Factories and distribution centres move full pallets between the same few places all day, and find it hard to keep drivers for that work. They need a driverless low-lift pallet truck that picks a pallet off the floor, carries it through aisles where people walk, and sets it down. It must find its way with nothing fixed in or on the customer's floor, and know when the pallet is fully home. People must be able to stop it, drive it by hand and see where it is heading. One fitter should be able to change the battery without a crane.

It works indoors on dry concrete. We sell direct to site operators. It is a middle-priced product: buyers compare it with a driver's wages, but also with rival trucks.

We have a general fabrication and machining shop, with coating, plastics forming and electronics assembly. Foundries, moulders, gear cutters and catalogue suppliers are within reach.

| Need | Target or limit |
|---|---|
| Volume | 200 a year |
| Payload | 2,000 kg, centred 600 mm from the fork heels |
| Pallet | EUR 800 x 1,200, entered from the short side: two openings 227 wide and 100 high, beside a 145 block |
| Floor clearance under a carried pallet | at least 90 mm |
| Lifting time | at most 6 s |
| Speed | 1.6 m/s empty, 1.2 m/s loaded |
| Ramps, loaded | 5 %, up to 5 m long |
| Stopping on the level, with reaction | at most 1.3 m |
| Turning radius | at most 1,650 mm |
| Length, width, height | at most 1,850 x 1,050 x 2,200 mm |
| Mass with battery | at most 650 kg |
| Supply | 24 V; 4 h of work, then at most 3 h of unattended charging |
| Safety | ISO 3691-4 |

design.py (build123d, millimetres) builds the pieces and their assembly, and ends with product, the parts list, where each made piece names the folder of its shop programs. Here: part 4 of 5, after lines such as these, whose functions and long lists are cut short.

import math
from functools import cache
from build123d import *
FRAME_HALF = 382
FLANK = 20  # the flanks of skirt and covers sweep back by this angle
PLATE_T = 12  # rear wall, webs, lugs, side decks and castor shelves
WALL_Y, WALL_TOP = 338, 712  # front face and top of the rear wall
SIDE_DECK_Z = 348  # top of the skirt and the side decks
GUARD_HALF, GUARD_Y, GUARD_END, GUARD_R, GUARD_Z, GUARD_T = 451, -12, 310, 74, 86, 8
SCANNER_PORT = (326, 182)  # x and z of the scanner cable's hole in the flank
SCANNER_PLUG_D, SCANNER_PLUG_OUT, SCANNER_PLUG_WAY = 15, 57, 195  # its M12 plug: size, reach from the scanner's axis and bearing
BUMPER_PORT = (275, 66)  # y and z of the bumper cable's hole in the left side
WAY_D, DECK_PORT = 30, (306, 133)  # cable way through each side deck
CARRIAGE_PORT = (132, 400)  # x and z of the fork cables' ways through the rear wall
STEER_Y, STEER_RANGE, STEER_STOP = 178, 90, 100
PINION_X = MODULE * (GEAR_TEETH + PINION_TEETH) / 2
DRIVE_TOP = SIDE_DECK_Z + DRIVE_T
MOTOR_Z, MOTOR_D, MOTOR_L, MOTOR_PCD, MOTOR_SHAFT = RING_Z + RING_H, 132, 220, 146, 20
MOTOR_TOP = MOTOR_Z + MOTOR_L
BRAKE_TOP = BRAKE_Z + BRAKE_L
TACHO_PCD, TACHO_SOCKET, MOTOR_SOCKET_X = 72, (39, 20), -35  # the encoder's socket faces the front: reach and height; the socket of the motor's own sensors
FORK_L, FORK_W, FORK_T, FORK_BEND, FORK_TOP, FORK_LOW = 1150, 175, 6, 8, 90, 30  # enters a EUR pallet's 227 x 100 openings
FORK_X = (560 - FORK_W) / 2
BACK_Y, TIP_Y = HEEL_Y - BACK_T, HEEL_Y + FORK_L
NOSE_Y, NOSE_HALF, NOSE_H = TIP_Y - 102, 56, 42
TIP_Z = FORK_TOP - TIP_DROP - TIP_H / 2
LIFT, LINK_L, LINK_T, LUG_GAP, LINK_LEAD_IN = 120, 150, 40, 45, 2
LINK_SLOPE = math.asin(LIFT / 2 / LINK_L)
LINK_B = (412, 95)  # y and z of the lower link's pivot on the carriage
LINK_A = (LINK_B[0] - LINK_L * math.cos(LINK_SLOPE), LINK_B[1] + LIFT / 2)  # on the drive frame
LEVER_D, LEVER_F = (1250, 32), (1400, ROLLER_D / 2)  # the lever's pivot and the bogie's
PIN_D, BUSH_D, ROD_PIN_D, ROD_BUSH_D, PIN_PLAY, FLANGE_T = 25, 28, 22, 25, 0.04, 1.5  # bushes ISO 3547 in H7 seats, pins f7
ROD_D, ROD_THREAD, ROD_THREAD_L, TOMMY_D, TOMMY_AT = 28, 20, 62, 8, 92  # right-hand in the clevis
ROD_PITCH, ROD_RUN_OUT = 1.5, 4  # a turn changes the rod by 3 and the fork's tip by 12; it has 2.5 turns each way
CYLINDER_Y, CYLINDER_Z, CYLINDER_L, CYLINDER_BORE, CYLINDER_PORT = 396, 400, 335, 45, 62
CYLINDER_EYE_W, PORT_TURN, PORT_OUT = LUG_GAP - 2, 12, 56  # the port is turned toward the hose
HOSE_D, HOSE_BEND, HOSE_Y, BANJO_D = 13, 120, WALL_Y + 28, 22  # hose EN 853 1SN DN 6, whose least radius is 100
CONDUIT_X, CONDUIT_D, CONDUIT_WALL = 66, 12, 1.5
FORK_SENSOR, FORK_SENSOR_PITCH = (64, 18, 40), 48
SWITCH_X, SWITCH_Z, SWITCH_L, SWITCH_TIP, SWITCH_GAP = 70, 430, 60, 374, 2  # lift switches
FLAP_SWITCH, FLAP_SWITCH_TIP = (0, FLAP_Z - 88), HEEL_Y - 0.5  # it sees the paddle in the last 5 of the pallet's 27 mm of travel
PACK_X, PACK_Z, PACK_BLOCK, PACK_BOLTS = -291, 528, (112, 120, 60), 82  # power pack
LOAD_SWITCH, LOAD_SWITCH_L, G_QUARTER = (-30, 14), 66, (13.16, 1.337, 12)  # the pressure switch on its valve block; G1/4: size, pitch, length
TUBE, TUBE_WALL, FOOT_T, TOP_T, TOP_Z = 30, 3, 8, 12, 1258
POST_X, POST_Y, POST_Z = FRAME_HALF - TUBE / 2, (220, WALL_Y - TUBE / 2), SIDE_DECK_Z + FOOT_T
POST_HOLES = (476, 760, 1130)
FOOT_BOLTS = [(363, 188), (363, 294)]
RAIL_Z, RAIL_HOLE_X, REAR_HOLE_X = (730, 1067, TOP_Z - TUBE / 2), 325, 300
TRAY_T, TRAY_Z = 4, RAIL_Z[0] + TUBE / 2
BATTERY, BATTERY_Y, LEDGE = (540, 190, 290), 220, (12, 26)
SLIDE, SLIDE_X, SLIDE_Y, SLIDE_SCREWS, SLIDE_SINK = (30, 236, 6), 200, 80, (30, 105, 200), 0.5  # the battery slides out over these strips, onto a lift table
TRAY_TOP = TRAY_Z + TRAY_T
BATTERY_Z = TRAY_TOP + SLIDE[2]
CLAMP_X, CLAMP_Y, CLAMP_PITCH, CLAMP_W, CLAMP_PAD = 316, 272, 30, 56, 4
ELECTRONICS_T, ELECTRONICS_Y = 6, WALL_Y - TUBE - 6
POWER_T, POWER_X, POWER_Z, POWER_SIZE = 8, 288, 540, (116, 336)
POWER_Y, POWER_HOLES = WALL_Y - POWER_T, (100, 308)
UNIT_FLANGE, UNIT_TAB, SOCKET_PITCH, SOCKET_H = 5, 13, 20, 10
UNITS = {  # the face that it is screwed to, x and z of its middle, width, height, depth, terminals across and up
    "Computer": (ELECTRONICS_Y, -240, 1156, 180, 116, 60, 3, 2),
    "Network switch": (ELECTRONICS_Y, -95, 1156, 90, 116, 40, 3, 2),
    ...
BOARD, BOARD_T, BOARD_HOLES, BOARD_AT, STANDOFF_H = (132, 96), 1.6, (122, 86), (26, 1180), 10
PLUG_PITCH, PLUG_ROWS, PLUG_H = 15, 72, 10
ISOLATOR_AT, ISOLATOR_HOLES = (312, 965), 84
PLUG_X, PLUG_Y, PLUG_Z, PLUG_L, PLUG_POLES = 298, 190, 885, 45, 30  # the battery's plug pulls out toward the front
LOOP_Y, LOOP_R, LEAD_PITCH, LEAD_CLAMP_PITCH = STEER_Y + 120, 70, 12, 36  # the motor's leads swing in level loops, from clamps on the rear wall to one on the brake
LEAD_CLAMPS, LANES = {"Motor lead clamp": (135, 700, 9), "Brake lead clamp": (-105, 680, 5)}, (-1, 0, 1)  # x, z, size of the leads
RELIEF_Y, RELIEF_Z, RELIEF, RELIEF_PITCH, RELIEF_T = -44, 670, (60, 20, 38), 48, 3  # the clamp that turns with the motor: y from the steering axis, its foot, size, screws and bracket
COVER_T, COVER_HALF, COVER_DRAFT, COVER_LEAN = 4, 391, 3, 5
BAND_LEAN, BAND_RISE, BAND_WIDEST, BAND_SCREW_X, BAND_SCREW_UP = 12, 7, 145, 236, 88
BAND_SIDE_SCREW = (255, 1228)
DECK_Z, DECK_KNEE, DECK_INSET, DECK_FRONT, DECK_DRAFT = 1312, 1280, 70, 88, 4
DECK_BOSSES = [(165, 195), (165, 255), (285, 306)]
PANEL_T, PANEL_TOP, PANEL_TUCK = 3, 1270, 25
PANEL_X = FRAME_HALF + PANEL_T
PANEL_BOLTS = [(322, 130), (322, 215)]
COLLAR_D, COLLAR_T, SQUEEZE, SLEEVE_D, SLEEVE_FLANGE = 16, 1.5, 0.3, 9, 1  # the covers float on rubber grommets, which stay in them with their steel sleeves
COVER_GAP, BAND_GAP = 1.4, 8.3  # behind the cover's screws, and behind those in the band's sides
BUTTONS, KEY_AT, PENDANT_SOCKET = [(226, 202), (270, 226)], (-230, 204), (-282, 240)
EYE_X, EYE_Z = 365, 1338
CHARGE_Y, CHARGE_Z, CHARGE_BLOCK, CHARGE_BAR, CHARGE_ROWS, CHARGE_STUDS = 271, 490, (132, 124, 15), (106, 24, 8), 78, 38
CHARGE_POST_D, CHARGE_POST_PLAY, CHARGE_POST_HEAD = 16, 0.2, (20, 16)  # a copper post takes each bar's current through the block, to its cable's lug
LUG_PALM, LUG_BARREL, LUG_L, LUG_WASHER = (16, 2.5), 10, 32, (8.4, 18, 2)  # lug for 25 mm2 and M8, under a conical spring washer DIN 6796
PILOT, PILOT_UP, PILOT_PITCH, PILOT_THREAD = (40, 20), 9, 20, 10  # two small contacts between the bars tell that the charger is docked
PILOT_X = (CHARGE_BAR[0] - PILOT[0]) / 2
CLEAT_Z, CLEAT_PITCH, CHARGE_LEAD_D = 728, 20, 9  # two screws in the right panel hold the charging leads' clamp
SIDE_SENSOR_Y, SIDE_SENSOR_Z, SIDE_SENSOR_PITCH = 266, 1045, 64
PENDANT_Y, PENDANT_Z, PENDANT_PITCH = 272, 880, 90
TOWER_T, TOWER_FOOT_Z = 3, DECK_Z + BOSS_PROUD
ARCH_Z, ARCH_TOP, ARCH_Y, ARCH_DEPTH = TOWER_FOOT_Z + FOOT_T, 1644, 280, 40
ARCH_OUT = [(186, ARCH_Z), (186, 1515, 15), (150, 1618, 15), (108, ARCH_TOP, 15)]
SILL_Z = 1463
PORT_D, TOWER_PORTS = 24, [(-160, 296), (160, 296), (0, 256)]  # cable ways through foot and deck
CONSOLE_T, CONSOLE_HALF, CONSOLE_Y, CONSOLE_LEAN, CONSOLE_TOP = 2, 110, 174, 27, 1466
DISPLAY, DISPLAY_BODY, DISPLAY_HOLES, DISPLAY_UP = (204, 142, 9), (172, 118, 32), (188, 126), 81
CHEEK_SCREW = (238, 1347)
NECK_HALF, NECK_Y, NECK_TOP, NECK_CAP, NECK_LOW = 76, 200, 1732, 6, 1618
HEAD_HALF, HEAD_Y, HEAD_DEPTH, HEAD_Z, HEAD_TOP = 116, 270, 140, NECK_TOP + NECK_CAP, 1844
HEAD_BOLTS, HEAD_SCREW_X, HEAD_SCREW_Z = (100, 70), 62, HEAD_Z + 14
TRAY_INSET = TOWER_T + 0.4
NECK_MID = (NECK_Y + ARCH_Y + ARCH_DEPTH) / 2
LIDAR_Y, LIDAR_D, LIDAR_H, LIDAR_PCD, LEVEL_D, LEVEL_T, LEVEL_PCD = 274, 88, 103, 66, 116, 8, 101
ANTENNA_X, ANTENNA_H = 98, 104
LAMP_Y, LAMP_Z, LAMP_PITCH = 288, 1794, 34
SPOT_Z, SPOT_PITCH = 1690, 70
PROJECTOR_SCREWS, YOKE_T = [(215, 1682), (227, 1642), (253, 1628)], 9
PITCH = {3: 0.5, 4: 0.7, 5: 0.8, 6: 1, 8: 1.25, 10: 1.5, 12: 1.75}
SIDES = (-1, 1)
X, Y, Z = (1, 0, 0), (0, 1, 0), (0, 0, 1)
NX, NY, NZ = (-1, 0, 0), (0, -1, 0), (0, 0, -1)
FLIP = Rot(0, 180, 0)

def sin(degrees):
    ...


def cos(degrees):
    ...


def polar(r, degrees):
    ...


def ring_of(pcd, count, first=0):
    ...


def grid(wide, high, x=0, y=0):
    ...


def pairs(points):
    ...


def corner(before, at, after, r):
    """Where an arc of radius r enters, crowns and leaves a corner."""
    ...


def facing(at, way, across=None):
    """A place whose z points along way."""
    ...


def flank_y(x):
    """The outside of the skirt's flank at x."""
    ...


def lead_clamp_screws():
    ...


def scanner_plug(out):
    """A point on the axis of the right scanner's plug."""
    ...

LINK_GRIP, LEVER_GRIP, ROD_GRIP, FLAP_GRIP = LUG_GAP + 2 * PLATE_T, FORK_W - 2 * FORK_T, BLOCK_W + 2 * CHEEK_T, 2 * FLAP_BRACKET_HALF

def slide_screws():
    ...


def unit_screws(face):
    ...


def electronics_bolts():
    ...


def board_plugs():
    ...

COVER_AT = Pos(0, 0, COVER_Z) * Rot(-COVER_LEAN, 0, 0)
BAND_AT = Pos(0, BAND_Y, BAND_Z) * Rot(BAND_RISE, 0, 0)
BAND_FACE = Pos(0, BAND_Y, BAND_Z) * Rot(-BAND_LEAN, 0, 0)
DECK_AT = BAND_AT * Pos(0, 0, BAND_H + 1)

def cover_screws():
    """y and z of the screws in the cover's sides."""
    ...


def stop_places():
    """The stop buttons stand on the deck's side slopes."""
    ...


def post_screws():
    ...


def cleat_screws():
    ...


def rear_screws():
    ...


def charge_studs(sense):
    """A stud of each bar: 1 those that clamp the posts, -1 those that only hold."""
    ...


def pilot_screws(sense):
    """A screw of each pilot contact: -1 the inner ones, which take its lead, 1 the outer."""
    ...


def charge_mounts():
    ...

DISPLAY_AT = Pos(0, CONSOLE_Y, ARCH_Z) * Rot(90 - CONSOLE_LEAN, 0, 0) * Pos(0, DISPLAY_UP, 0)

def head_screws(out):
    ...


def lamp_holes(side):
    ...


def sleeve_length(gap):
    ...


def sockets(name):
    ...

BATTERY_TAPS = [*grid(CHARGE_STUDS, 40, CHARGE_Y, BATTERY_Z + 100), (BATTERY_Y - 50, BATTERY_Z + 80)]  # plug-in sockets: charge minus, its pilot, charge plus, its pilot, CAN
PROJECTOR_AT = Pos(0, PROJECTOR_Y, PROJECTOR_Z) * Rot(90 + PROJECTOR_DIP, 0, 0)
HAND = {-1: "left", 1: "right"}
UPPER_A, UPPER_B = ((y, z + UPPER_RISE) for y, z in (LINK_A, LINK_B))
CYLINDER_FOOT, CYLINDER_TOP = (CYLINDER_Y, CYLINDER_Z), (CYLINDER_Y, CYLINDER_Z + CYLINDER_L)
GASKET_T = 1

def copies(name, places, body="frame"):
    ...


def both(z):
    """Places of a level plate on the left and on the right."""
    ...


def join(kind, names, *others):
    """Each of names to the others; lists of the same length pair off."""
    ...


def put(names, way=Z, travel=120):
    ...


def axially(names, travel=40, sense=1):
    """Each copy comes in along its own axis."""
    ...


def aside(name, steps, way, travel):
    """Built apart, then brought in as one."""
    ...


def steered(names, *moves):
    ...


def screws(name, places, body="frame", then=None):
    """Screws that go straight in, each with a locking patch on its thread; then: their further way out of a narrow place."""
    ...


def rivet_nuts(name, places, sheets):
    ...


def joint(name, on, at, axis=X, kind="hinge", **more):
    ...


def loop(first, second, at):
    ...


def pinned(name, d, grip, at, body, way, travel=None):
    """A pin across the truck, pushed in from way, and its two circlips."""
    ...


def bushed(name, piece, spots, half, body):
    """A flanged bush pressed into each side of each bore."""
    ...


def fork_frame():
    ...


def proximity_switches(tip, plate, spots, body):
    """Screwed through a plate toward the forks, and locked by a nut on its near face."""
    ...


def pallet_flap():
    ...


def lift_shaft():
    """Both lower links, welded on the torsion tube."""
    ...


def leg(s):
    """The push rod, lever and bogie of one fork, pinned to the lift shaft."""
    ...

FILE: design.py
def linkage():
    """The lift shaft goes into the fork frame from below, with both legs on it."""
    steps = aside("linkage", [*lift_shaft(), *leg(-1), *leg(1)], NZ, 200)
    for s in SIDES:
        steps += pinned("Lever pin", PIN_D, LEVER_GRIP, (s * FORK_X, *LEVER_D), "carriage", s, FORK_W + 8)
        steps += pinned("Link pin", PIN_D, LINK_GRIP, (s * FORK_X, *LINK_B), "carriage", -s, 130)
    return steps


def upper_link(s):
    """It goes in by itself, from the front, once the carriage hangs on the lower links."""
    x, body = s * FORK_X, f"{HAND[s]} upper link"
    joint(body, "frame", (x, *UPPER_A))
    loop("carriage", body, (x, *UPPER_B))
    plate = copies("Upper link", Pos(x, *UPPER_B) * Rot(-math.degrees(LINK_SLOPE), 0, 0), body)
    steps = aside(body, [*put(plate), *bushed("Dry bush 25", plate, [(x, *UPPER_A), (x, *UPPER_B)], LINK_T / 2, body)], NY, 200)
    return [*steps, *pinned("Link pin", PIN_D, LINK_GRIP, (x, *UPPER_A), "frame", -s), *pinned("Link pin", PIN_D, LINK_GRIP, (x, *UPPER_B), "carriage", s)]


def lift():
    joint("cylinder", "frame", (0, *CYLINDER_FOOT))
    joint("lift", "cylinder", (0, *CYLINDER_FOOT), Z, "slide", range=[0, LIFT])
    loop("carriage", "lift", (0, *CYLINDER_TOP))
    steps = put([*copies("Cylinder barrel", Pos(0, *CYLINDER_FOOT), "cylinder"), *copies("Cylinder rod", Pos(0, *CYLINDER_FOOT), "lift")], Y)
    steps += pinned("Link pin", PIN_D, LINK_GRIP, (0, *CYLINDER_FOOT), "frame", -1)
    steps += aside("carriage", [*fork_frame(), *pallet_flap(), *linkage()], Y, 220)
    for s in SIDES:
        steps += pinned("Link pin", PIN_D, LINK_GRIP, (s * FORK_X, *LINK_A), "frame", -s)
    return [*steps, *upper_link(-1), *upper_link(1), *pinned("Link pin", PIN_D, LINK_GRIP, (0, *CYLINDER_TOP), "carriage", 1)]


def units_on(face, screw):
    steps = put([copy for name, (y, x, z, *_) in UNITS.items() if y == face for copy in copies(name, facing((x, y, z), NY))], NY)
    return steps + screws(screw, [facing((x, face - UNIT_FLANGE, z), NY) for x, z in unit_screws(face)])


LOAD_SWITCH_AT = facing((PACK_X + LOAD_SWITCH[0], WALL_Y - PACK_BLOCK[1], PACK_Z + LOAD_SWITCH[1]), NY)


def hydraulics():
    steps = proximity_switches(SWITCH_TIP, WALL_Y, [(SWITCH_X, SWITCH_Z), (SWITCH_X, SWITCH_Z + LIFT)], "frame")
    pack = [*put(copies("Power pack", Pos(PACK_X, WALL_Y, PACK_Z))), *axially(copies("Pressure switch", LOAD_SWITCH_AT), 20)]
    steps += aside("power pack", pack, NY, 400)
    return steps + screws("Cap screw M10x25", [facing((PACK_X + s * PACK_BOLTS / 2, WALL_Y + PLATE_T, PACK_Z), Y) for s in SIDES])


def lead_clamps():
    clamps = [copy for name, (x, z, *_) in LEAD_CLAMPS.items() for copy in copies(name, facing((x, WALL_Y, z), NY))]
    return [*put(clamps), *screws("Cap screw M5x16", [facing((x, WALL_Y - UNIT_FLANGE, z), NY) for x, z in lead_clamp_screws()])]


def power_plate():
    plate = [*put(copies("Power plate", Pos(0, POWER_Y))), *units_on(POWER_Y, "Cap screw M5x12")]
    steps = [{"group": "power plate", "steps": plate}, *steered(["@power plate"], (5, 0, 0), (0, 0, 380))]
    return steps + screws("Cap screw M6x16", [facing((x, POWER_Y, z), NY) for x, z in grid(*POWER_HOLES, POWER_X, POWER_Z)], then=(0, -340, 0))


HORN_AT = facing((RAIL_HOLE_X, POST_Y[0] - TUBE / 2, RAIL_Z[0]), NY) * Rot(0, 0, -60)
BAND_SEATS = [BAND_FACE * facing((s * BAND_SCREW_X, COVER_T + COVER_GAP, BAND_SCREW_UP), NY) for s in SIDES]
BOARD_PLACE = facing((BOARD_AT[0], ELECTRONICS_Y - STANDOFF_H, BOARD_AT[1]), NY)


def upper_frame():
    feet = copies("Post foot", both(SIDE_DECK_Z + FOOT_T / 2))
    posts = copies("Post", [Pos(s * POST_X, y, POST_Z) * Rot(0, 0, 90 - 90 * s) for s in SIDES for y in POST_Y])
    rails = copies("Rail", [facing((TUBE / 2 - POST_X, y, z), X) for y, z in ((POST_Y[0], RAIL_Z[0]), *[(POST_Y[1], z) for z in RAIL_Z])])
    tray, top = copies("Battery tray", Pos(0, 0, TRAY_Z)), copies("Top plate", Pos(0, 0, TOP_Z))
    bosses = copies("Deck boss", [Pos(x, y, TOP_Z + TOP_T) for x, y in pairs(DECK_BOSSES)])
    lugs, brackets = copies("Lifting lug", [Pos(s * EYE_X, WALL_Y, EYE_Z) for s in SIDES]), copies("Band bracket", [Pos(s * BAND_SCREW_X, 0) for s in SIDES])
    join("weld", posts, feet, top)
    join("weld", rails[:1], posts[:1], posts[2:3], tray)
    join("weld", rails[1:], posts[1:2], posts[3:])
    join("weld", rails[1:2], tray)
    join("weld", [*bosses, *brackets, rails[3]], top)
    join("weld", lugs, posts[1::2])
    frame = [*put(tray), *put(rails[:2], NZ), *put(posts[:2], NX), *put(posts[2:], X), *put(rails[2:], Y), *put(feet, NZ), *put(top), *put(bosses), *put(lugs, Y), *put(brackets, NY)]
    frame += rivet_nuts("Rivet nut M6", [facing((s * FRAME_HALF, y, z), (s, 0, 0)) for s in SIDES for y, z in post_screws()], posts)
    frame += rivet_nuts("Rivet nut M6", [HORN_AT], rails[:1])
    for rail, level in zip(rails[1:], RAIL_Z):
        rear, front = ([facing((x, y, z), way) for x, z in spots if z == level] for spots, y, way in ((rear_screws(), WALL_Y, Y), (electronics_bolts(), WALL_Y - TUBE, NY)))
        frame += rivet_nuts("Rivet nut M6", [*rear, *front], [rail])
    frame += rivet_nuts("Long rivet nut M6", [Pos(x, y, TRAY_TOP) for x, y in grid(2 * CLAMP_X, CLAMP_PITCH, 0, CLAMP_Y)], tray)
    frame += rivet_nuts("Long rivet nut M6", BAND_SEATS, brackets)
    frame += put(copies("Battery slide", [Pos(s * SLIDE_X, SLIDE_Y, TRAY_TOP) for s in SIDES]))
    frame += screws("Sunk screw M4x10", [Pos(x, y, BATTERY_Z - SLIDE_SINK) for x, y in slide_screws()])
    steps = aside("upper frame", frame, Z, 540)
    for s in SIDES:
        steps += screws("Cap screw M8x20", [Pos(s * x, y, POST_Z) for x, y in FOOT_BOLTS], then=(s * 60, 0, 0))
    steps += [*steered(copies("Horn", HORN_AT), (0, -60, 0), (150, 0, 0)), *screws("Button screw M6x16", [HORN_AT * Pos(0, 0, 2)])]
    corners = [BOARD_PLACE * Pos(x, y) for x, y in grid(*BOARD_HOLES)]
    plate = [*put(copies("Electronics plate", Pos(0, ELECTRONICS_Y))), *units_on(ELECTRONICS_Y, "Cap screw M5x10"), *axially(copies("Standoff", [at * Pos(0, 0, -STANDOFF_H) for at in corners]))]
    plate += [*put(copies("IO board", BOARD_PLACE), NY), *screws("Cap screw M3x6", [at * Pos(0, 0, BOARD_T) for at in corners])]
    steps += [{"group": "electronics", "steps": plate}, *steered(["@electronics"], (0, -5, 0), (0, 0, -70), (0, -260, 0))]
    return steps + screws("Button screw M6x20", [facing((x, ELECTRONICS_Y, z), NY) for x, z in electronics_bolts()])


def battery():
    """It is pushed in level from a lift table, before the front cover goes on."""
    steps = put(copies("Battery", Pos(0, BATTERY_Y, BATTERY_Z)), NY, 360)
    for s in SIDES:
        at = Pos(0, CLAMP_Y, TRAY_TOP) * Rot(0, 0, 90 - 90 * s)
        clamp, pad = copies("Battery clamp", at), copies("Clamp pad", at * Pos(BATTERY[0] / 2 + 7, 0, SLIDE[2] + LEDGE[1] - 0.3 * CLAMP_PAD))
        join("glue", pad, clamp)  # self-adhesive
        steps += [{"group": f"{HAND[s]} clamp", "steps": [*put(clamp), *put(pad, NZ, 40)]}, *steered([f"@{HAND[s]} clamp"], (0, 0, 12), (s * 120, 0, 0))]
        steps += screws("Button screw M6x20", [Pos(s * CLAMP_X, CLAMP_Y + k * CLAMP_PITCH / 2, TRAY_TOP + TRAY_T) for k in SIDES], then=(s * 90, 0, 0))
    return steps


def battery_plug():
    plug = copies("Battery plug", Pos(PLUG_X, PLUG_Y, PLUG_Z))
    join("snap", plug, ["Battery-1"])
    return put(plug, NY, 170)


CHARGE_AT = facing((PANEL_X, CHARGE_Y, CHARGE_Z), X)
ISOLATOR_PLACE = facing((ISOLATOR_AT[0], WALL_Y + PANEL_T, ISOLATOR_AT[1]), Y)


def rear_panel():
    """The isolator's studs are wired from the open side."""
    rear = copies("Rear panel", Pos(0, WALL_Y))
    steps = [*steered(rear, (0, 14, 0), (0, 0, 680)), *rivet_nuts("Rivet nut M5", [ISOLATOR_PLACE * Pos(0, s * ISOLATOR_HOLES / 2) for s in SIDES], rear)]
    steps += screws("Button screw M6x20", [facing((x, WALL_Y + PANEL_T, z), Y) for x, z in rear_screws()])
    return [*steps, *put(copies("Isolator", ISOLATOR_PLACE), Y), *screws("Button screw M5x20", [ISOLATOR_PLACE * Pos(0, s * ISOLATOR_HOLES / 2, UNIT_FLANGE) for s in SIDES])]


def side_panels():
    steps = []
    for s, hand in HAND.items():
        out, inside = (s, 0, 0), lambda y, z, pitch: [facing((s * FRAME_HALF, y, z + k * pitch / 2), (-s, 0, 0)) for k in SIDES]
        sheet = copies(f"{hand.title()} panel", Pos(s * (FRAME_HALF + PANEL_T / 2), 0))
        panel = [*put(sheet), *rivet_nuts("Rivet nut M6", [facing((s * PANEL_X, y, z), out) for y, z in (*cover_screws(), BAND_SIDE_SCREW)], sheet)]
        panel += put(copies("Side sensor", facing((s * PANEL_X, SIDE_SENSOR_Y, SIDE_SENSOR_Z), out)), out)
        panel += screws("Button screw M5x10", inside(SIDE_SENSOR_Y, SIDE_SENSOR_Z, SIDE_SENSOR_PITCH))
        if s < 0:
            panel += [*put(copies("Pendant", facing((-PANEL_X, PENDANT_Y, PENDANT_Z), NX, NY)), out), *screws("Button screw M5x10", inside(PENDANT_Y, PENDANT_Z, PENDANT_PITCH))]
        else:
            panel += put(copies("Charge lead clamp", facing((FRAME_HALF, CHARGE_Y, CLEAT_Z), NX)), NX)
            panel += screws("Button screw M4x10", [facing((PANEL_X, y, z), out) for y, z in cleat_screws()])
        steps += aside(f"{hand} panel", panel, out, 120)
        steps += screws("Button screw M6x10", [facing((s * PANEL_X, y, z), out) for y, z in PANEL_BOLTS])
        steps += screws("Button screw M6x20", [facing((s * PANEL_X, y, z), out) for y, z in post_screws() if s < 0 or z != POST_HOLES[0]])
    return steps


def behind_pad(spots, depth=0):
    """Places that point into the truck, so far behind the charge block."""
    return [CHARGE_AT * Pos(x, y, -depth) * FLIP for x, y in spots]


def charge_pad():
    live, held, pilots, t = charge_studs(1), charge_studs(-1), pilot_screws(-1), CHARGE_BLOCK[2]
    faces = lambda spots: [CHARGE_AT * Pos(x, y, t + CHARGE_BAR[2]) for x, y in spots]
    mounts, palm = [CHARGE_AT * Pos(x, y, t) for x, y in charge_mounts()], CHARGE_POST_HEAD[1] + LUG_PALM[1]
    pad = [*put(copies("Charge block", CHARGE_AT)), *axially(copies("Pad sleeve", [*behind_pad(held), *mounts])), *axially(copies("Charge post", behind_pad(live)))]
    pad += put(copies("Charge bar", [CHARGE_AT * Pos(0, s * CHARGE_ROWS / 2, t) * Rot(0, 0, 90 - 90 * s) for s in SIDES]), X)
    pad += [*screws("Sunk screw M6x35", faces(held)), *axially(copies("Nut M6", behind_pad(held, SLEEVE_FLANGE)))]
    pad += put(copies("Pilot contact", [CHARGE_AT * Pos(s * PILOT_X, PILOT_UP, t) for s in SIDES]), X)
    pad += [*screws("Sunk screw M4x16", faces(pilot_screws(1))), *screws("Sunk screw M4x35", faces(pilots)), *axially(copies("Washer M4", behind_pad(pilots)))]
    for depth in (0.8, 4):  # the pilot leads' small lugs go between these two nuts, and aren't drawn
        pad += axially(copies("Nut M4", behind_pad(pilots, depth)))
    pad += screws("Sunk screw M8x55", faces(live))
    for name, depth in (("Cable lug", CHARGE_POST_HEAD[1]), ("Spring washer M8", palm), ("Nut M8", palm + LUG_WASHER[2])):
        pad += axially(copies(name, behind_pad(live, depth)))
    hooked = {"at": [PANEL_X, CHARGE_Y, CHARGE_Z + CHARGE_BLOCK[1] / 2], "axis": list(Y), "angle": -30}  # the upper lug goes through the panel first
    steps = [{"group": "charge pad", "steps": pad}, {**steered(["@charge pad"], (2, 0, -30), (70, 0, 0))[0], "turn": hooked}]
    return [*steps, *screws("Cap screw M6x35", [at * Pos(0, 0, SLEEVE_FLANGE) for at in mounts])]


def panel_seats(spots):
    return [facing((s * PANEL_X, y, z), (s, 0, 0)) for s in SIDES for y, z in spots]


def cover_mounts(size, seats, gap):
    """Grommets and sleeves go into a cover on the bench, and stay there. Gives these steps, and the places of the screws."""
    tops = [at * Pos(0, 0, sleeve_length(gap)) for at in seats]
    grommets, sleeves = copies(f"{size} grommet", seats), copies(f"{size} sleeve", tops)
    join("press", sleeves, grommets)
    return [*axially(grommets, 18, -1), *axially(sleeves, 18)], [at * Pos(0, 0, SLEEVE_FLANGE) for at in tops]


CONTROLS = [*[(at, "Stop body") for at in stop_places()], *[(Pos(x, y, DECK_Z), "Push button") for x, y in BUTTONS], (Pos(*KEY_AT, DECK_Z), "Key switch"), (Pos(*PENDANT_SOCKET, DECK_Z), "Pendant plug")]


def covers():
    """The last on and the first off, under the finished deck; only their screws are loose."""
    mounts, heads = cover_mounts("Short", panel_seats(cover_screws()), COVER_GAP)
    steps = [*aside("front cover", [*put(copies("Front cover", COVER_AT)), *mounts], NY, 260), *screws("Button screw M6x25", heads)]
    (front, front_heads), (sides, side_heads) = cover_mounts("Short", BAND_SEATS, COVER_GAP), cover_mounts("Long", panel_seats([BAND_SIDE_SCREW]), BAND_GAP)
    steps += aside("top band", [*put(copies("Top band", BAND_AT)), *front, *sides], (0, -cos(BAND_RISE), -sin(BAND_RISE)), 300)
    return [*steps, *screws("Button screw M6x25", front_heads), *screws("Button screw M6x30", side_heads)]


def top_deck():
    deck = put(copies("Deck", DECK_AT))
    for at, name in CONTROLS:
        seated = at * Pos(0, 0, 0.8 * GASKET_T)
        body = copies(name, seated)
        deck += axially(copies("Control gasket", at * Pos(0, 0, -0.1 * GASKET_T)))
        deck += axially([*body, *(copies("Stop head", seated) if name == "Stop body" else [])])
        deck += axially(copies("Control nut", at * Pos(0, 0, -COVER_T) * FLIP))
        if name != "Pendant plug":
            contacts = copies("Contact block", seated)
            join("snap", contacts, body)
            deck += axially(contacts, 40, -1)
    held = [Pos(x, y, TOWER_FOOT_Z) for x, y in pairs(DECK_BOSSES[2:])]
    return [*aside("deck", deck, Z, 120), *put(copies("Large washer M8", held)), *screws("Button screw M8x12", [at * Pos(0, 0, 2) for at in held])]

def tower():
    middle = Pos(0, ARCH_Y + ARCH_DEPTH / 2)
    foot, plates = copies("Tower foot", Pos(0, 0, TOWER_FOOT_Z)), copies("Arch plate", [Pos(0, ARCH_Y), Pos(0, ARCH_Y + ARCH_DEPTH - TOWER_T)])
    rim, lining, sill = copies("Arch rim", middle), copies("Arch lining", middle), copies("Arch sill", middle * Pos(0, 0, SILL_Z - TOWER_T))
    console, cheeks = copies("Console", Pos()), copies("Console cheek", [Pos(s * (CONSOLE_HALF - CONSOLE_T / 2), 0) for s in SIDES])
    neck, back, cap = copies("Neck", Pos()), copies("Neck back", Pos(0, ARCH_Y + ARCH_DEPTH, ARCH_TOP)), copies("Neck cap", Pos(0, NECK_MID, NECK_TOP))
    join("weld", plates, foot, rim, lining, sill)  # TIG seams, ground flush
    join("weld", cheeks, console, foot, plates[:1])
    join("weld", neck, rim, back, cap)
    steps = [*put(plates[:1]), *put([*rim, *lining], Y), *put(sill, Y), *put(plates[1:], Y), *put(foot, NZ)]
    steps += [*aside("console", [*put(console), *put(cheeks[:1], NX), *put(cheeks[1:], X)], NY, 130), *aside("neck", [*put(neck), *put(back, Y), *put(cap)], Z, 60)]
    steps += put(copies("Tower grommet", [Pos(x, y, TOWER_FOOT_Z) * FLIP for x, y in TOWER_PORTS]), NZ, 14)
    studs = [facing((s * CONSOLE_HALF, *CHEEK_SCREW), (s, 0, 0)) for s in SIDES]  # earthing studs, whose nuts are reached through the display's opening
    steps += screws("Button screw M5x10", studs)
    for s, at in zip(SIDES, studs):
        steps += steered(copies("Nut M5", at * Pos(0, 0, -CONSOLE_T) * FLIP), (-s * 60, 0, 0), DISPLAY_AT.z_axis.direction * 120)
    steps += rivet_nuts("Rivet nut M4", [DISPLAY_AT * Pos(x, y) for x, y in grid(*DISPLAY_HOLES)], console)
    display, glass = copies("Display", DISPLAY_AT), copies("Display glass", DISPLAY_AT)
    join("glue", glass, display)
    steps += axially([*display, *glass], 60)
    steps += screws("Button screw M4x20", [DISPLAY_AT * Pos(x, y, DISPLAY[2]) for x, y in grid(*DISPLAY_HOLES)])
    spot = facing((0, NECK_Y, SPOT_Z), NY)
    steps += [*put([*copies("Blue lamp", spot), *copies("Blue lens", spot)], NY), *screws("Button screw M5x10", [facing((s * SPOT_PITCH / 2, NECK_Y + TOWER_T, SPOT_Z + 12), Y) for s in SIDES])]
    steps += [*put(copies("Projector", PROJECTOR_AT), NZ, 80), *screws("Button screw M5x10", [facing((s * NECK_HALF, y, z), (s, 0, 0)) for s in SIDES for y, z in PROJECTOR_SCREWS])]
    tray, shell, top = copies("Head tray", Pos(0, HEAD_Y, HEAD_Z)), copies("Head hood", Pos(0, HEAD_Y, HEAD_TOP)), Pos(0, LIDAR_Y, HEAD_TOP)
    steps += [*put(tray), *screws("Button screw M6x10", [Pos(x, y, HEAD_Z + TOWER_T) for x, y in grid(*HEAD_BOLTS, 0, NECK_MID)]), *rivet_nuts("Rivet nut M5", head_screws(-TRAY_INSET), tray)]
    hood = [*put(shell), *rivet_nuts("Rivet nut M5", [top * Pos(x, y) for x, y in ring_of(LEVEL_PCD, 3, -90)], shell)]
    hood += put(copies("Lidar grommet", top), Z, 12)
    hood += axially(copies("Signal lamp", [facing((s * HEAD_HALF, LAMP_Y, LAMP_Z), (s, 0, 0)) for s in SIDES]))
    hood += screws("Button screw M4x8", [facing((x - s * TOWER_T, y, z), (-s, 0, 0)) for s in SIDES for x, y, z in lamp_holes(s)])
    hood += [*put(copies("Antenna", [top * Pos(s * ANTENNA_X, 0) for s in SIDES])), *axially(copies("Thin nut M8", [top * Pos(s * ANTENNA_X, 0, -TOWER_T) * FLIP for s in SIDES]), 12)]
    lidar = [*put(copies("Lidar plate", top * Rot(180, 0, 0))), *put([*copies("Lidar", top * Pos(0, 0, LEVEL_T)), *copies("Lidar window", top * Pos(0, 0, LEVEL_T))])]
    lidar += screws("Sunk screw M4x16", [top * Pos(x, y) * FLIP for x, y in ring_of(LIDAR_PCD, 4, 45)])
    hood += [*aside("lidar", lidar, Z, 40), *screws("Cap screw M5x20", [top * Pos(x, y, LEVEL_T) for x, y in ring_of(LEVEL_PCD, 3, -90)])]
    steps += [*aside("head", hood, Z, 60), *screws("Button screw M5x16", head_screws(0))]
    return [*aside("tower", steps, Z, 60), *screws("Cap screw M8x20", [Pos(x, y, ARCH_Z) for x, y in pairs(DECK_BOSSES[:2])])]


# ================================================================ cables
# Each small cable has all the cores that its device needs. Plugs, lugs and ties aren't drawn
RED, RETURN, PHASE, SIGNAL, SAFE, DATA = "red rubber", "black rubber", "orange rubber", "grey rubber", "yellow rubber", "green rubber"
CABLE_BEND = 3.1  # radius, in diameters
FRONT_LANE, REAR_LANE = 292, 299  # y of the cables in the arch


def cable(d, finish, points, radius=None):
    """A cable through points, bent round at each (a fourth number is that bend's radius); a body's name says what carries the points after it."""
    body, spots = "frame", []
    for point in points:
        if isinstance(point, str):
            body = point
        else:
            spots.append((body, Vector(tuple(point)[:3]), *tuple(point)[3:]))
    ways = [(b[1] - a[1]).normalized() for a, b in zip(spots, spots[1:])]
    through = [(*spots[0], ways[0])]
    for (body, at, *own), before, after in zip(spots[1:], ways, ways[1:]):
        if before.get_angle(after) > 0.5:
            bend = corner(at - before, at, at + after, own[0] if own else radius or CABLE_BEND * d)
            through += [(body, spot, way) for spot, way in zip(bend, (before, (before + after).normalized(), after))]
        elif body != through[-1][0]:
            through.append((body, at, after))
    through.append((*spots[-1], ways[-1]))
    return {"d": d, "finish": finish, "through": [[body, [round(v, 2) for v in at], [round(v, 4) for v in way]] for body, at, way in through]}


def lead(d, finish, start, moves, end, *beyond):
    """From a terminal by square moves to another, or to the mouth of a further way. An axis without a number goes level with the end."""
    points = [list(start.position)]
    for move in moves.split(", "):
        axis = "xyz".index(move[0])
        points.append([(float(move[1:]) if move[1:] else tuple(end.position)[axis]) if k == axis else v for k, v in enumerate(points[-1])])
    return cable(d, finish, [*points, *beyond])


def terminal(name, across, up):
    y, x, z, _, _, deep = UNITS[name][:6]
    u, v = sockets(name)[across, up]
    return facing((x + u, y - deep - SOCKET_H, z + v), NY)


def board(name):
    return BOARD_PLACE * Pos(*board_plugs()[name], BOARD_T + PLUG_H)


def under(spot, depth=47):
    """The foot of a control on the deck."""
    return facing((*spot, DECK_Z + 0.8 * GASKET_T - depth), NZ)


def to_stop(s):
    foot, knee = ((stop_places()[s > 0] * Pos(0, 0, 0.8 * GASKET_T - depth)).position for depth in (47, 69))
    return facing(knee - (0, 30, 0), NY), knee, foot


def to_head(s, out, y, *beyond):
    """Up a leg of the arch and through its top; out: how far the cable lies outside the leg's middle."""
    x, z = TOWER_PORTS[1][0] + out, TOP_Z - 15 - (y - FRONT_LANE)
    return facing((s * x, y - 30, z), NY), (s * x, y, z), (s * x, y, ARCH_OUT[1][1]), (s * (x - 34), y, ARCH_TOP - 26 + out), (s * (26 + out), y, ARCH_TOP - 26 + out), *beyond


def to_lamp(s):
    return to_head(s, 4, REAR_LANE, (s * 30, REAR_LANE, LAMP_Z), (s * 55, REAR_LANE, LAMP_Z), (s * 85, LAMP_Y, LAMP_Z), (s * HEAD_HALF, LAMP_Y, LAMP_Z))


def to_antenna(s):
    return to_head(s, -4, REAR_LANE, (s * 22, REAR_LANE, HEAD_TOP - 32), (s * ANTENNA_X, LIDAR_Y, HEAD_TOP - 32), (s * ANTENNA_X, LIDAR_Y, HEAD_TOP - 11))


def to_scanner(s):
    x, z = SCANNER_PORT
    inside, outside = ((s * (x + out * sin(FLANK)), flank_y(x) - out * cos(FLANK)) for out in (-68, 25))
    across, along = scanner_plug(SCANNER_PLUG_OUT)
    return facing((*inside, SIDE_DECK_Z + 30), Z), (*inside, z), (*outside, z), (s * across, along, z)


def to_bumper():
    x, y = -DECK_PORT[0] - 6, DECK_PORT[1] + 6
    return facing((x, y, SIDE_DECK_Z + 30), Z), (x, y, 215), (x - 36, BUMPER_PORT[0], 215), (x - 36, *BUMPER_PORT), (-GUARD_HALF, *BUMPER_PORT)


def to_fork(s):
    """Through the rear wall, down in a loop that takes the lift, and along the conduit."""
    (x, z), along, level = CARRIAGE_PORT, s * (FORK_X - CONDUIT_X), FORK_TOP - FORK_T - CONDUIT_D / 2
    back = TIP_Y - FORK_T - FORK_SENSOR[2]
    loop_down = [(s * (x + 5), WALL_Y + 30, z), (s * (x + 5), WALL_Y + 30, z - 70), "carriage", (along + s * 6, BACK_Y - 26, level + 42), (along, BACK_Y - 26, level)]
    tip = [(along, NOSE_Y - 6, level), (s * (FORK_X - 20), back - 20, TIP_Z - 2), (s * (FORK_X - 20), back, TIP_Z - 2)]
    return facing((s * (x + 5), WALL_Y - 12, z), NY), *loop_down, *tip


def to_flap():
    """Through the rear wall, and down in a loop that takes the lift."""
    (x, z), (across, up), face = CARRIAGE_PORT, FLAP_SWITCH, FLAP_SWITCH_TIP - SWITCH_L
    loop_down = [(x - 5, WALL_Y + 30, z), (x - 34, WALL_Y + 30, z), (x - 34, WALL_Y + 30, z - 34), "carriage", (across + 70, face + 8, up + 80), (across + 70, face + 8, up), (across, face - 20, up)]
    return facing((x - 5, WALL_Y - 12, z), NY), *loop_down, (across, face, up)


def over_axis(clamp, k):
    """From a clamp on the wall, in a free loop over the steering axis, into lane k of the strain relief. At the stops it still bends at four diameters."""
    x, z, _ = LEAD_CLAMPS[clamp]
    s, lane = math.copysign(1, x), k * LEAD_PITCH
    rear = LOOP_Y - s * lane
    return facing((x + s * 10, rear, z), (s, 0, 0)), (lane, rear, z, LOOP_R - s * lane), "steering", (lane, STEER_Y + RELIEF_Y + RELIEF[1] / 2, z)


TERMINAL_Y = STEER_Y - MOTOR_D / 2 - 16


def to_motor(k):
    z = LEAD_CLAMPS["Motor lead clamp"][1]
    return *over_axis("Motor lead clamp", k), (k * LEAD_PITCH, TERMINAL_Y, z), (k * SOCKET_PITCH, TERMINAL_Y, MOTOR_TOP + 34), (k * SOCKET_PITCH, TERMINAL_Y, MOTOR_TOP - 4)


def to_motor_top(k):
    """The leads of the motor's sensors, the speed encoder and the brake."""
    x, y, z, plug, deep = k * LEAD_PITCH, TERMINAL_Y + 12, LEAD_CLAMPS["Brake lead clamp"][1], BRAKE_TOP + TACHO_SOCKET[1], STEER_Y - TACHO_SOCKET[0]
    sensors = [(MOTOR_SOCKET_X, y, BRAKE_TOP + 4), (MOTOR_SOCKET_X, TERMINAL_Y, MOTOR_TOP + 16), (MOTOR_SOCKET_X, TERMINAL_Y, MOTOR_TOP - 4)]
    encoder, brake = [(x, y, plug), (x, deep, plug)], [(x, y, plug + 6), (x + 6, deep + 2, plug + 6), (x + 6, deep + 2, BRAKE_TOP)]
    return *over_axis("Brake lead clamp", k), (x, y, z), *(sensors, encoder, brake)[k + 1]


def oil_hose():
    """From the power pack's banjo to the cylinder in one wide bend, with a straight length for each ferrule."""
    level, out = CYLINDER_Z + CYLINDER_PORT, (CYLINDER_Y - HOSE_Y) / sin(PORT_TURN)
    on_port = lambda r: Vector(-r * cos(PORT_TURN), CYLINDER_Y - r * sin(PORT_TURN), level)
    banjo, knee = Vector(PACK_X, HOSE_Y, PACK_Z), on_port(out)
    return cable(HOSE_D, RETURN, [banjo + (knee - banjo).normalized() * (BANJO_D / 2), knee, "cylinder", on_port(PORT_OUT)], HOSE_BEND)


def pendant_cord():
    """Over the deck's edge, down the cover as a coil, and back to the pendant."""
    top, foot, turns, r = Vector(-318, 68, 1105), Vector(-404, 66, 690), 36, 11
    coil = Plane(top, z_dir=foot - top, x_dir=Vector(Y).cross(foot - top))
    rise = (foot - top).length / turns
    x, y = PENDANT_SOCKET
    down = cable(3.5, RETURN, [(x, y, DECK_Z + 66.8), (x, y, DECK_Z + 92), (x - 22, y - 44, DECK_Z + 84), (-312, 130, DECK_Z + 4), (-312, 90, DECK_KNEE - 6), (-314, 78, 1170), (-316, 68, 1140)])
    back = cable(3.5, RETURN, [foot + (-8, 4, -34), foot + (-12, 36, -56), (-PANEL_X - 18, PENDANT_Y - 60, 690), (-PANEL_X - 15, PENDANT_Y, 760), (-PANEL_X - 15, PENDANT_Y, PENDANT_Z - 75)])
    wound = [(coil.from_local_coords((*polar(r * min(1, k / 3, (4 * turns - k) / 3), 90 * k), rise * k / 4)), 90 * k) for k in range(3, 4 * turns - 2)]
    heading = lambda angle: (coil.from_local_coords((*polar(r, angle + 90), rise / 2 / math.pi)) - top).normalized()
    return {**down, "through": [*down["through"], *[["frame", [round(v, 2) for v in at], [round(v, 4) for v in heading(angle)]] for at, angle in wound], *back["through"]]}


def cables():
    safety, drive = (lambda i, j: terminal("Safety controller", i, j)), (lambda i, j: terminal("Steering drive", i, j))
    inverter, contactor, converter = (lambda i, j: terminal("Inverter", i, j)), (lambda i, j: terminal("Contactor", i, j)), (lambda i, j: terminal("Converter", i, j))
    computer, network = (lambda i, j: terminal("Computer", i, j)), (lambda i, j: terminal("Network switch", i, j))
    fuse = lambda i, j: terminal("Fuse holder", i, j)
    plus, minus = (facing((PLUG_X, PLUG_Y - PLUG_L, PLUG_Z + s * PLUG_POLES / 2), NY) for s in (1, -1))
    feed, switched = (ISOLATOR_PLACE * Pos(s * (ISOLATOR_AT[0] - PLUG_X), 0, -50) * FLIP for s in SIDES)
    taps = [facing((BATTERY[0] / 2 + SOCKET_H, y, z), X) for y, z in BATTERY_TAPS]
    lugs = [at * facing((0, LUG_L, LUG_BARREL / 2), Y) for at in behind_pad(charge_studs(1), CHARGE_POST_HEAD[1])]
    pilots = [facing(at.position - (0, 4 * s, 0), (0, -s, 0)) for s, at in zip(SIDES, behind_pad(pilot_screws(-1), 5.6))]
    pack = lambda x, out, z: facing((PACK_X + x, WALL_Y - PACK_BLOCK[1] - out, PACK_Z + z), NY)
    servo = lambda z: facing((PINION_X, STEER_Y - 42, DRIVE_TOP + z), NY)
    beam = lambda out: (PROJECTOR_AT * Pos(22, 0, -out)).position
    screen = lambda out: (DISPLAY_AT * Pos(0, 0, -DISPLAY_BODY[2] - out)).position
    return [
        # battery, isolator, fuse, contactor and drives
        lead(10, RED, plus, "y 95, z, y", feed),  # the loop lets the plug out
        lead(10, RED, fuse(2, 0), "y 228, z, y", contactor(1, 0)),
        lead(10, RED, contactor(2, 0), "y 228, z, y", inverter(3, 2)),
        lead(10, RED, switched, "y 170, z 735, x 255, z, x, y", fuse(3, 0)),
        lead(10, RETURN, minus, "y 95, z, y", inverter(2, 2)),
        lead(4, RED, fuse(0, 1), "y 225, x 305, z, x, y", inverter(1, 0)),
        lead(9, PHASE, inverter(0, 2), "y 220, x 190, z, y, x", *to_motor(1)),
        lead(9, PHASE, inverter(0, 1), "y 230, x 200, z, y, x", *to_motor(0)),
        lead(9, PHASE, inverter(0, 0), "y 215, z, y, x", *to_motor(-1)),
        lead(5, SIGNAL, inverter(1, 1), "y 200, x 215, z 720, x -135, z, y, x", *to_motor_top(-1)),
        lead(9, RED, contactor(0, 0), "y 65, z, x, y", pack(SOCKET_PITCH, 34, 135)),
        lead(9, RETURN, inverter(1, 2), "y 58, x -250, y 115, x, z, y", pack(-SOCKET_PITCH, 34, 135)),
        lead(CHARGE_LEAD_D, RED, lugs[1], "z, x", taps[2]),
        lead(CHARGE_LEAD_D, RETURN, lugs[0], "z, x", taps[0]),
        lead(3, SIGNAL, pilots[1], "y 275, z 520, y 240, x 360, z, y, x", taps[3]),
        lead(3, SIGNAL, pilots[0], "y 275, x 350, z, y, x", taps[1]),
        lead(5, RED, fuse(1, 0), "y 240, z 710, x 335, y 195, z, x, y", drive(0, 0)),
        lead(5, RETURN, inverter(3, 1), "y 200, x 355, z 1160, x, z, y", drive(1, 0)),
        lead(7, PHASE, drive(0, 1), "y 110, x 325, z, x, y", servo(206)),
        lead(5, SIGNAL, drive(1, 1), "y 225, x 340, y 190, z, x 225, y 120, x, y", servo(178)),
        lead(4, RED, fuse(0, 0), "y 270, z 640, x 345, z 1085, x, y 230, z, y", converter(0, 0)),
        lead(4, RETURN, inverter(3, 0), "y 240, x 355, z 1095, y 270, x, y 230, z, y", converter(1, 0)),
        # control supply and data
        lead(5, SIGNAL, converter(0, 1), "y 215, z 1190, y 170, z, x, y", safety(3, 2)),
        lead(5, SIGNAL, converter(1, 1), "y 220, z, x, y", board("Supply")),
        lead(5, SIGNAL, converter(0, 2), "y 225, z 1210, x, z, y", network(2, 0)),
        lead(5, SIGNAL, converter(1, 2), "y 230, z 1245, y 180, x, z, y", computer(0, 0)),
        lead(5, DATA, computer(2, 1), "y 215, x, y", network(0, 1)),
        lead(5, DATA, network(1, 0), "y 215, z 1190, x -60, z, x, y", safety(0, 2)),
        lead(4, DATA, computer(2, 0), "y 215, z 1115, x, z, y", board("Computer")),
        lead(4, DATA, computer(1, 0), "y 200, x, z, y", terminal("Inertial sensor", 0, 0)),
        lead(4, DATA, board("Drives"), "y 220, z 1205, x, z, y", drive(0, 2)),
        lead(4, DATA, drive(1, 2), "y 185, x 340, z, y 230, x, y", inverter(2, 0)),
        lead(4, DATA, board("Battery"), "y 240, z 1095, x 310, z, y, x", taps[4]),
        # safety circuit
        lead(4, SAFE, safety(3, 3), "y 200, x 195, z 1150, y 225, z, x, y", drive(0, 3)),
        lead(4, SAFE, safety(3, 1), "y 210, x 345, z 835, y 245, z, x, y", contactor(2, 1)),
        lead(4, SAFE, safety(2, 1), "y 145, x 330, z, x, y", contactor(0, 1)),
        lead(4, SAFE, safety(2, 2), "y 150, x 330, z, x, y", inverter(2, 1)),
        lead(4, SAFE, safety(0, 3), "y 155, z 1095, x -295, z, x, y", pack(24, 48, 0)),
        lead(4, SAFE, safety(4, 4), "y 180, z 1130, x, z, y", pack(0, 22, 118)),
        lead(4, SAFE, safety(4, 3), "y 215, z 1095, y 120, x, z, y", LOAD_SWITCH_AT * Pos(0, 0, LOAD_SWITCH_L)),
        lead(4, SAFE, safety(4, 0), "y 215, x 345, y 275, z 740, x 150, z, x, y", facing((SWITCH_X, SWITCH_TIP - SWITCH_L, SWITCH_Z), NY)),
        lead(4, SAFE, safety(4, 1), "y 215, x 345, y 280, z 710, x 250, z 685, x 150, z, x, y", facing((SWITCH_X, SWITCH_TIP - SWITCH_L, SWITCH_Z + LIFT), NY)),
        lead(4, SAFE, safety(4, 2), "y 215, x 340, y 240, z 470, x, z, y", *to_flap()),
        lead(4, SAFE, safety(0, 0), "y 190, x -290, z 740, x, z, y", *to_fork(-1)),
        lead(4, SAFE, safety(2, 3), "y 145, x 335, z, y 220, x, y", *to_fork(1)),
        lead(5, SAFE, safety(3, 0), "y 175, x 355, z 395, x, y, z", *to_scanner(1)),
        lead(5, SAFE, safety(2, 0), "y, x -335, z 645, x, z", *to_scanner(-1)),
        lead(4, SAFE, safety(1, 0), "y, x -340, z 655, x, z", *to_bumper()),
        lead(5, SAFE, safety(0, 1), "y, x -345, z 640, x, z", facing((-PINION_X, STEER_Y, DRIVE_TOP + 68), Z)),
        lead(5, SAFE, safety(1, 1), "y 170, x -290, z, x -145, y, x", *to_motor_top(0)),
        lead(5, SAFE, safety(1, 2), "y 200, x -290, z 720, x -155, z, y, x", *to_motor_top(1)),
        lead(4, SAFE, safety(3, 4), "y 210, z, x, y", *to_stop(1)),
        lead(4, SAFE, safety(0, 4), "y 215, x, z, y", *to_stop(-1)),
        lead(4, SAFE, safety(2, 4), "y 200, z 1250, y, x, z", under(BUTTONS[1])),
        lead(4, SAFE, safety(1, 3), "y, z 1205, x, z", under(KEY_AT)),
        lead(5, SAFE, safety(1, 4), "y 210, z 1230, y 275, x, y, z", under(PENDANT_SOCKET, 20)),
        pendant_cord(),
        # inputs and outputs of the board
        lead(4, SIGNAL, board("Start"), "y 235, z 1245, x, y, z", under(BUTTONS[0])),
        lead(4, SIGNAL, board("Horn"), "y 160, x 320, z, x, y", HORN_AT * Pos(0, -52, 24)),
        lead(4, SIGNAL, board("Left side"), "y, z 1095, x -370, z, x", facing((-PANEL_X, SIDE_SENSOR_Y, SIDE_SENSOR_Z), X)),
        lead(4, SIGNAL, board("Right side"), "y, z 1090, x 355, z, x", facing((PANEL_X, SIDE_SENSOR_Y, SIDE_SENSOR_Z), NX)),
        # tower
        lead(4, SIGNAL, board("Left lamp"), "y 250, z 1190, x -135, z, x, y", *to_lamp(-1)),
        lead(4, SIGNAL, board("Right lamp"), "y 265, z 1190, x 35, z, y 230, x, y", *to_lamp(1)),
        lead(4, SIGNAL, board("Blue lamp"), "y 245, z, x, y", *to_head(1, -4, FRONT_LANE, (22, FRONT_LANE, SPOT_Z + 12), (0, 236, SPOT_Z + 12), (0, NECK_Y, SPOT_Z + 12))),
        lead(4, SIGNAL, board("Projector"), "y 240, z, x, y", *to_head(1, 4, FRONT_LANE, (30, FRONT_LANE, beam(68).Z), beam(28))),
        lead(3, RETURN, network(0, 0), "y 235, x -135, y 255, z, x, y", *to_antenna(-1)),
        lead(3, RETURN, network(2, 1), "y 235, z 1210, x, z, y", *to_antenna(1)),
        lead(5, DATA, network(1, 1), "y 235, z, x, y", *to_head(-1, 0, FRONT_LANE, (-26, FRONT_LANE, HEAD_Z + 22), (0, LIDAR_Y, HEAD_TOP - 34), (0, LIDAR_Y, HEAD_TOP + LEVEL_T))),
        lead(6, DATA, computer(1, 1), "y 205, x, y, z", facing((0, screen(20).Y, TOP_Z - 4), NZ), screen(20), screen(0)),
        oil_hose(),
    ]


# ================================================================ materials and bought parts
S235, S355, SHEET, PIN_STEEL, ALLOY, SOFT_ALLOY = "mild steel S235", "structural steel S355", "steel DC01", "alloy steel 42CrMo4", "aluminium 6061-T6", "aluminium 5052-H32"
S460, S690 = "structural steel S460MC", "structural steel S690QL"
BLACK, GREY, ZINC, ORANGE = "#17181a paint", "#3b3b3d paint", "zinc steel", "#e8480f plastic"
MADE = [
    (S235, BLACK, "Skirt, Rear wall, Side deck, Castor shelf, Guard plate, Bumper carrier, Scanner hood, Scanner guard, Scanner lid, Hatch"),
    (S355, BLACK, "Outer web, Inner web, Drive plate, Lower link, Torsion tube, Upper link, Lever hub"),
    (S690, BLACK, "Lever arm, Lever horn"),
    (S235, BLACK, "Post, Rail, Post foot, Top plate, Deck boss, Lifting lug, Battery tray, Band bracket, Tower foot, Neck cap"),
    (S235, GREY, "Back plate, Head plate, Switch flag, Fork nose, Conduit, Flap bracket"),
    (S460, GREY, "Fork"),  # a cold-forming grade of EN 10149-2, which its tight folds need
    (S690, GREY, "Fork rib"),
    (S355, GREY, "Carriage web, Cylinder lug"),
    (SHEET, GREY, "Flap, Left panel, Right panel, Rear panel"),
    (SHEET, BLACK, "Arch plate, Arch rim, Arch lining, Arch sill, Console, Console cheek, Neck, Neck back"),
    (S235, ZINC, "Battery clamp, Flap pin, Castor shim, Lead bracket"),
    (S355, ZINC, "Steering stop, Clevis cheek, Clevis block, Rod eye, Bogie plate"),
    ("steel C45", ZINC, "Push rod"),
    ("steel C45", "steel", "Ring gear, Roller axle"),
    (PIN_STEEL, "steel", "Steering pinion"),
    (PIN_STEEL, "blackened steel", "Link pin, Lever pin, Rod pin, Trunnion"),
    ("spring steel", "steel", "Flap spring"),
    (SOFT_ALLOY, BLACK, "Head tray, Head hood"),
    (ALLOY, "aluminium", "Electronics plate, Power plate, Lidar plate"),
    ("acetal (POM)", "black plastic", "Encoder pinion, Charge block, Battery slide"),
    ("copper", "tin", "Charge bar, Charge post, Pilot contact"),
    ("ABS", ORANGE, "Front cover, Top band"),
    ("ABS", "#141416 plastic", "Deck"),
    ("FR4", "green", "IO board"),
]
SCREW_STANDARDS = {"Cap": "ISO4762", "Button": "ISO7380", "Sunk": "ISO10642"}


def thread(d, start, way, length, male=False, pitch=None):
    return {"male": male, "d": d, "pitch": pitch or PITCH[d], "from": list(start), "to": list(Vector(start) + Vector(way) * length)}


def left_hand_thread(start, way, length, male=False):
    return {**thread(ROD_THREAD, start, way, length, male, ROD_PITCH), "left": True}


def tapped(d, spots, z, depth):
    """Threads that start at height z and go up, or down if depth is negative."""
    return [thread(d, (x, y, z), Z, depth) for x, y in spots]


def unit(name, material, finish, grams, *threads):
    return {"bought": name, "material": material, "finish": finish, "grams": grams, **({"threads": list(threads)} if threads else {})}
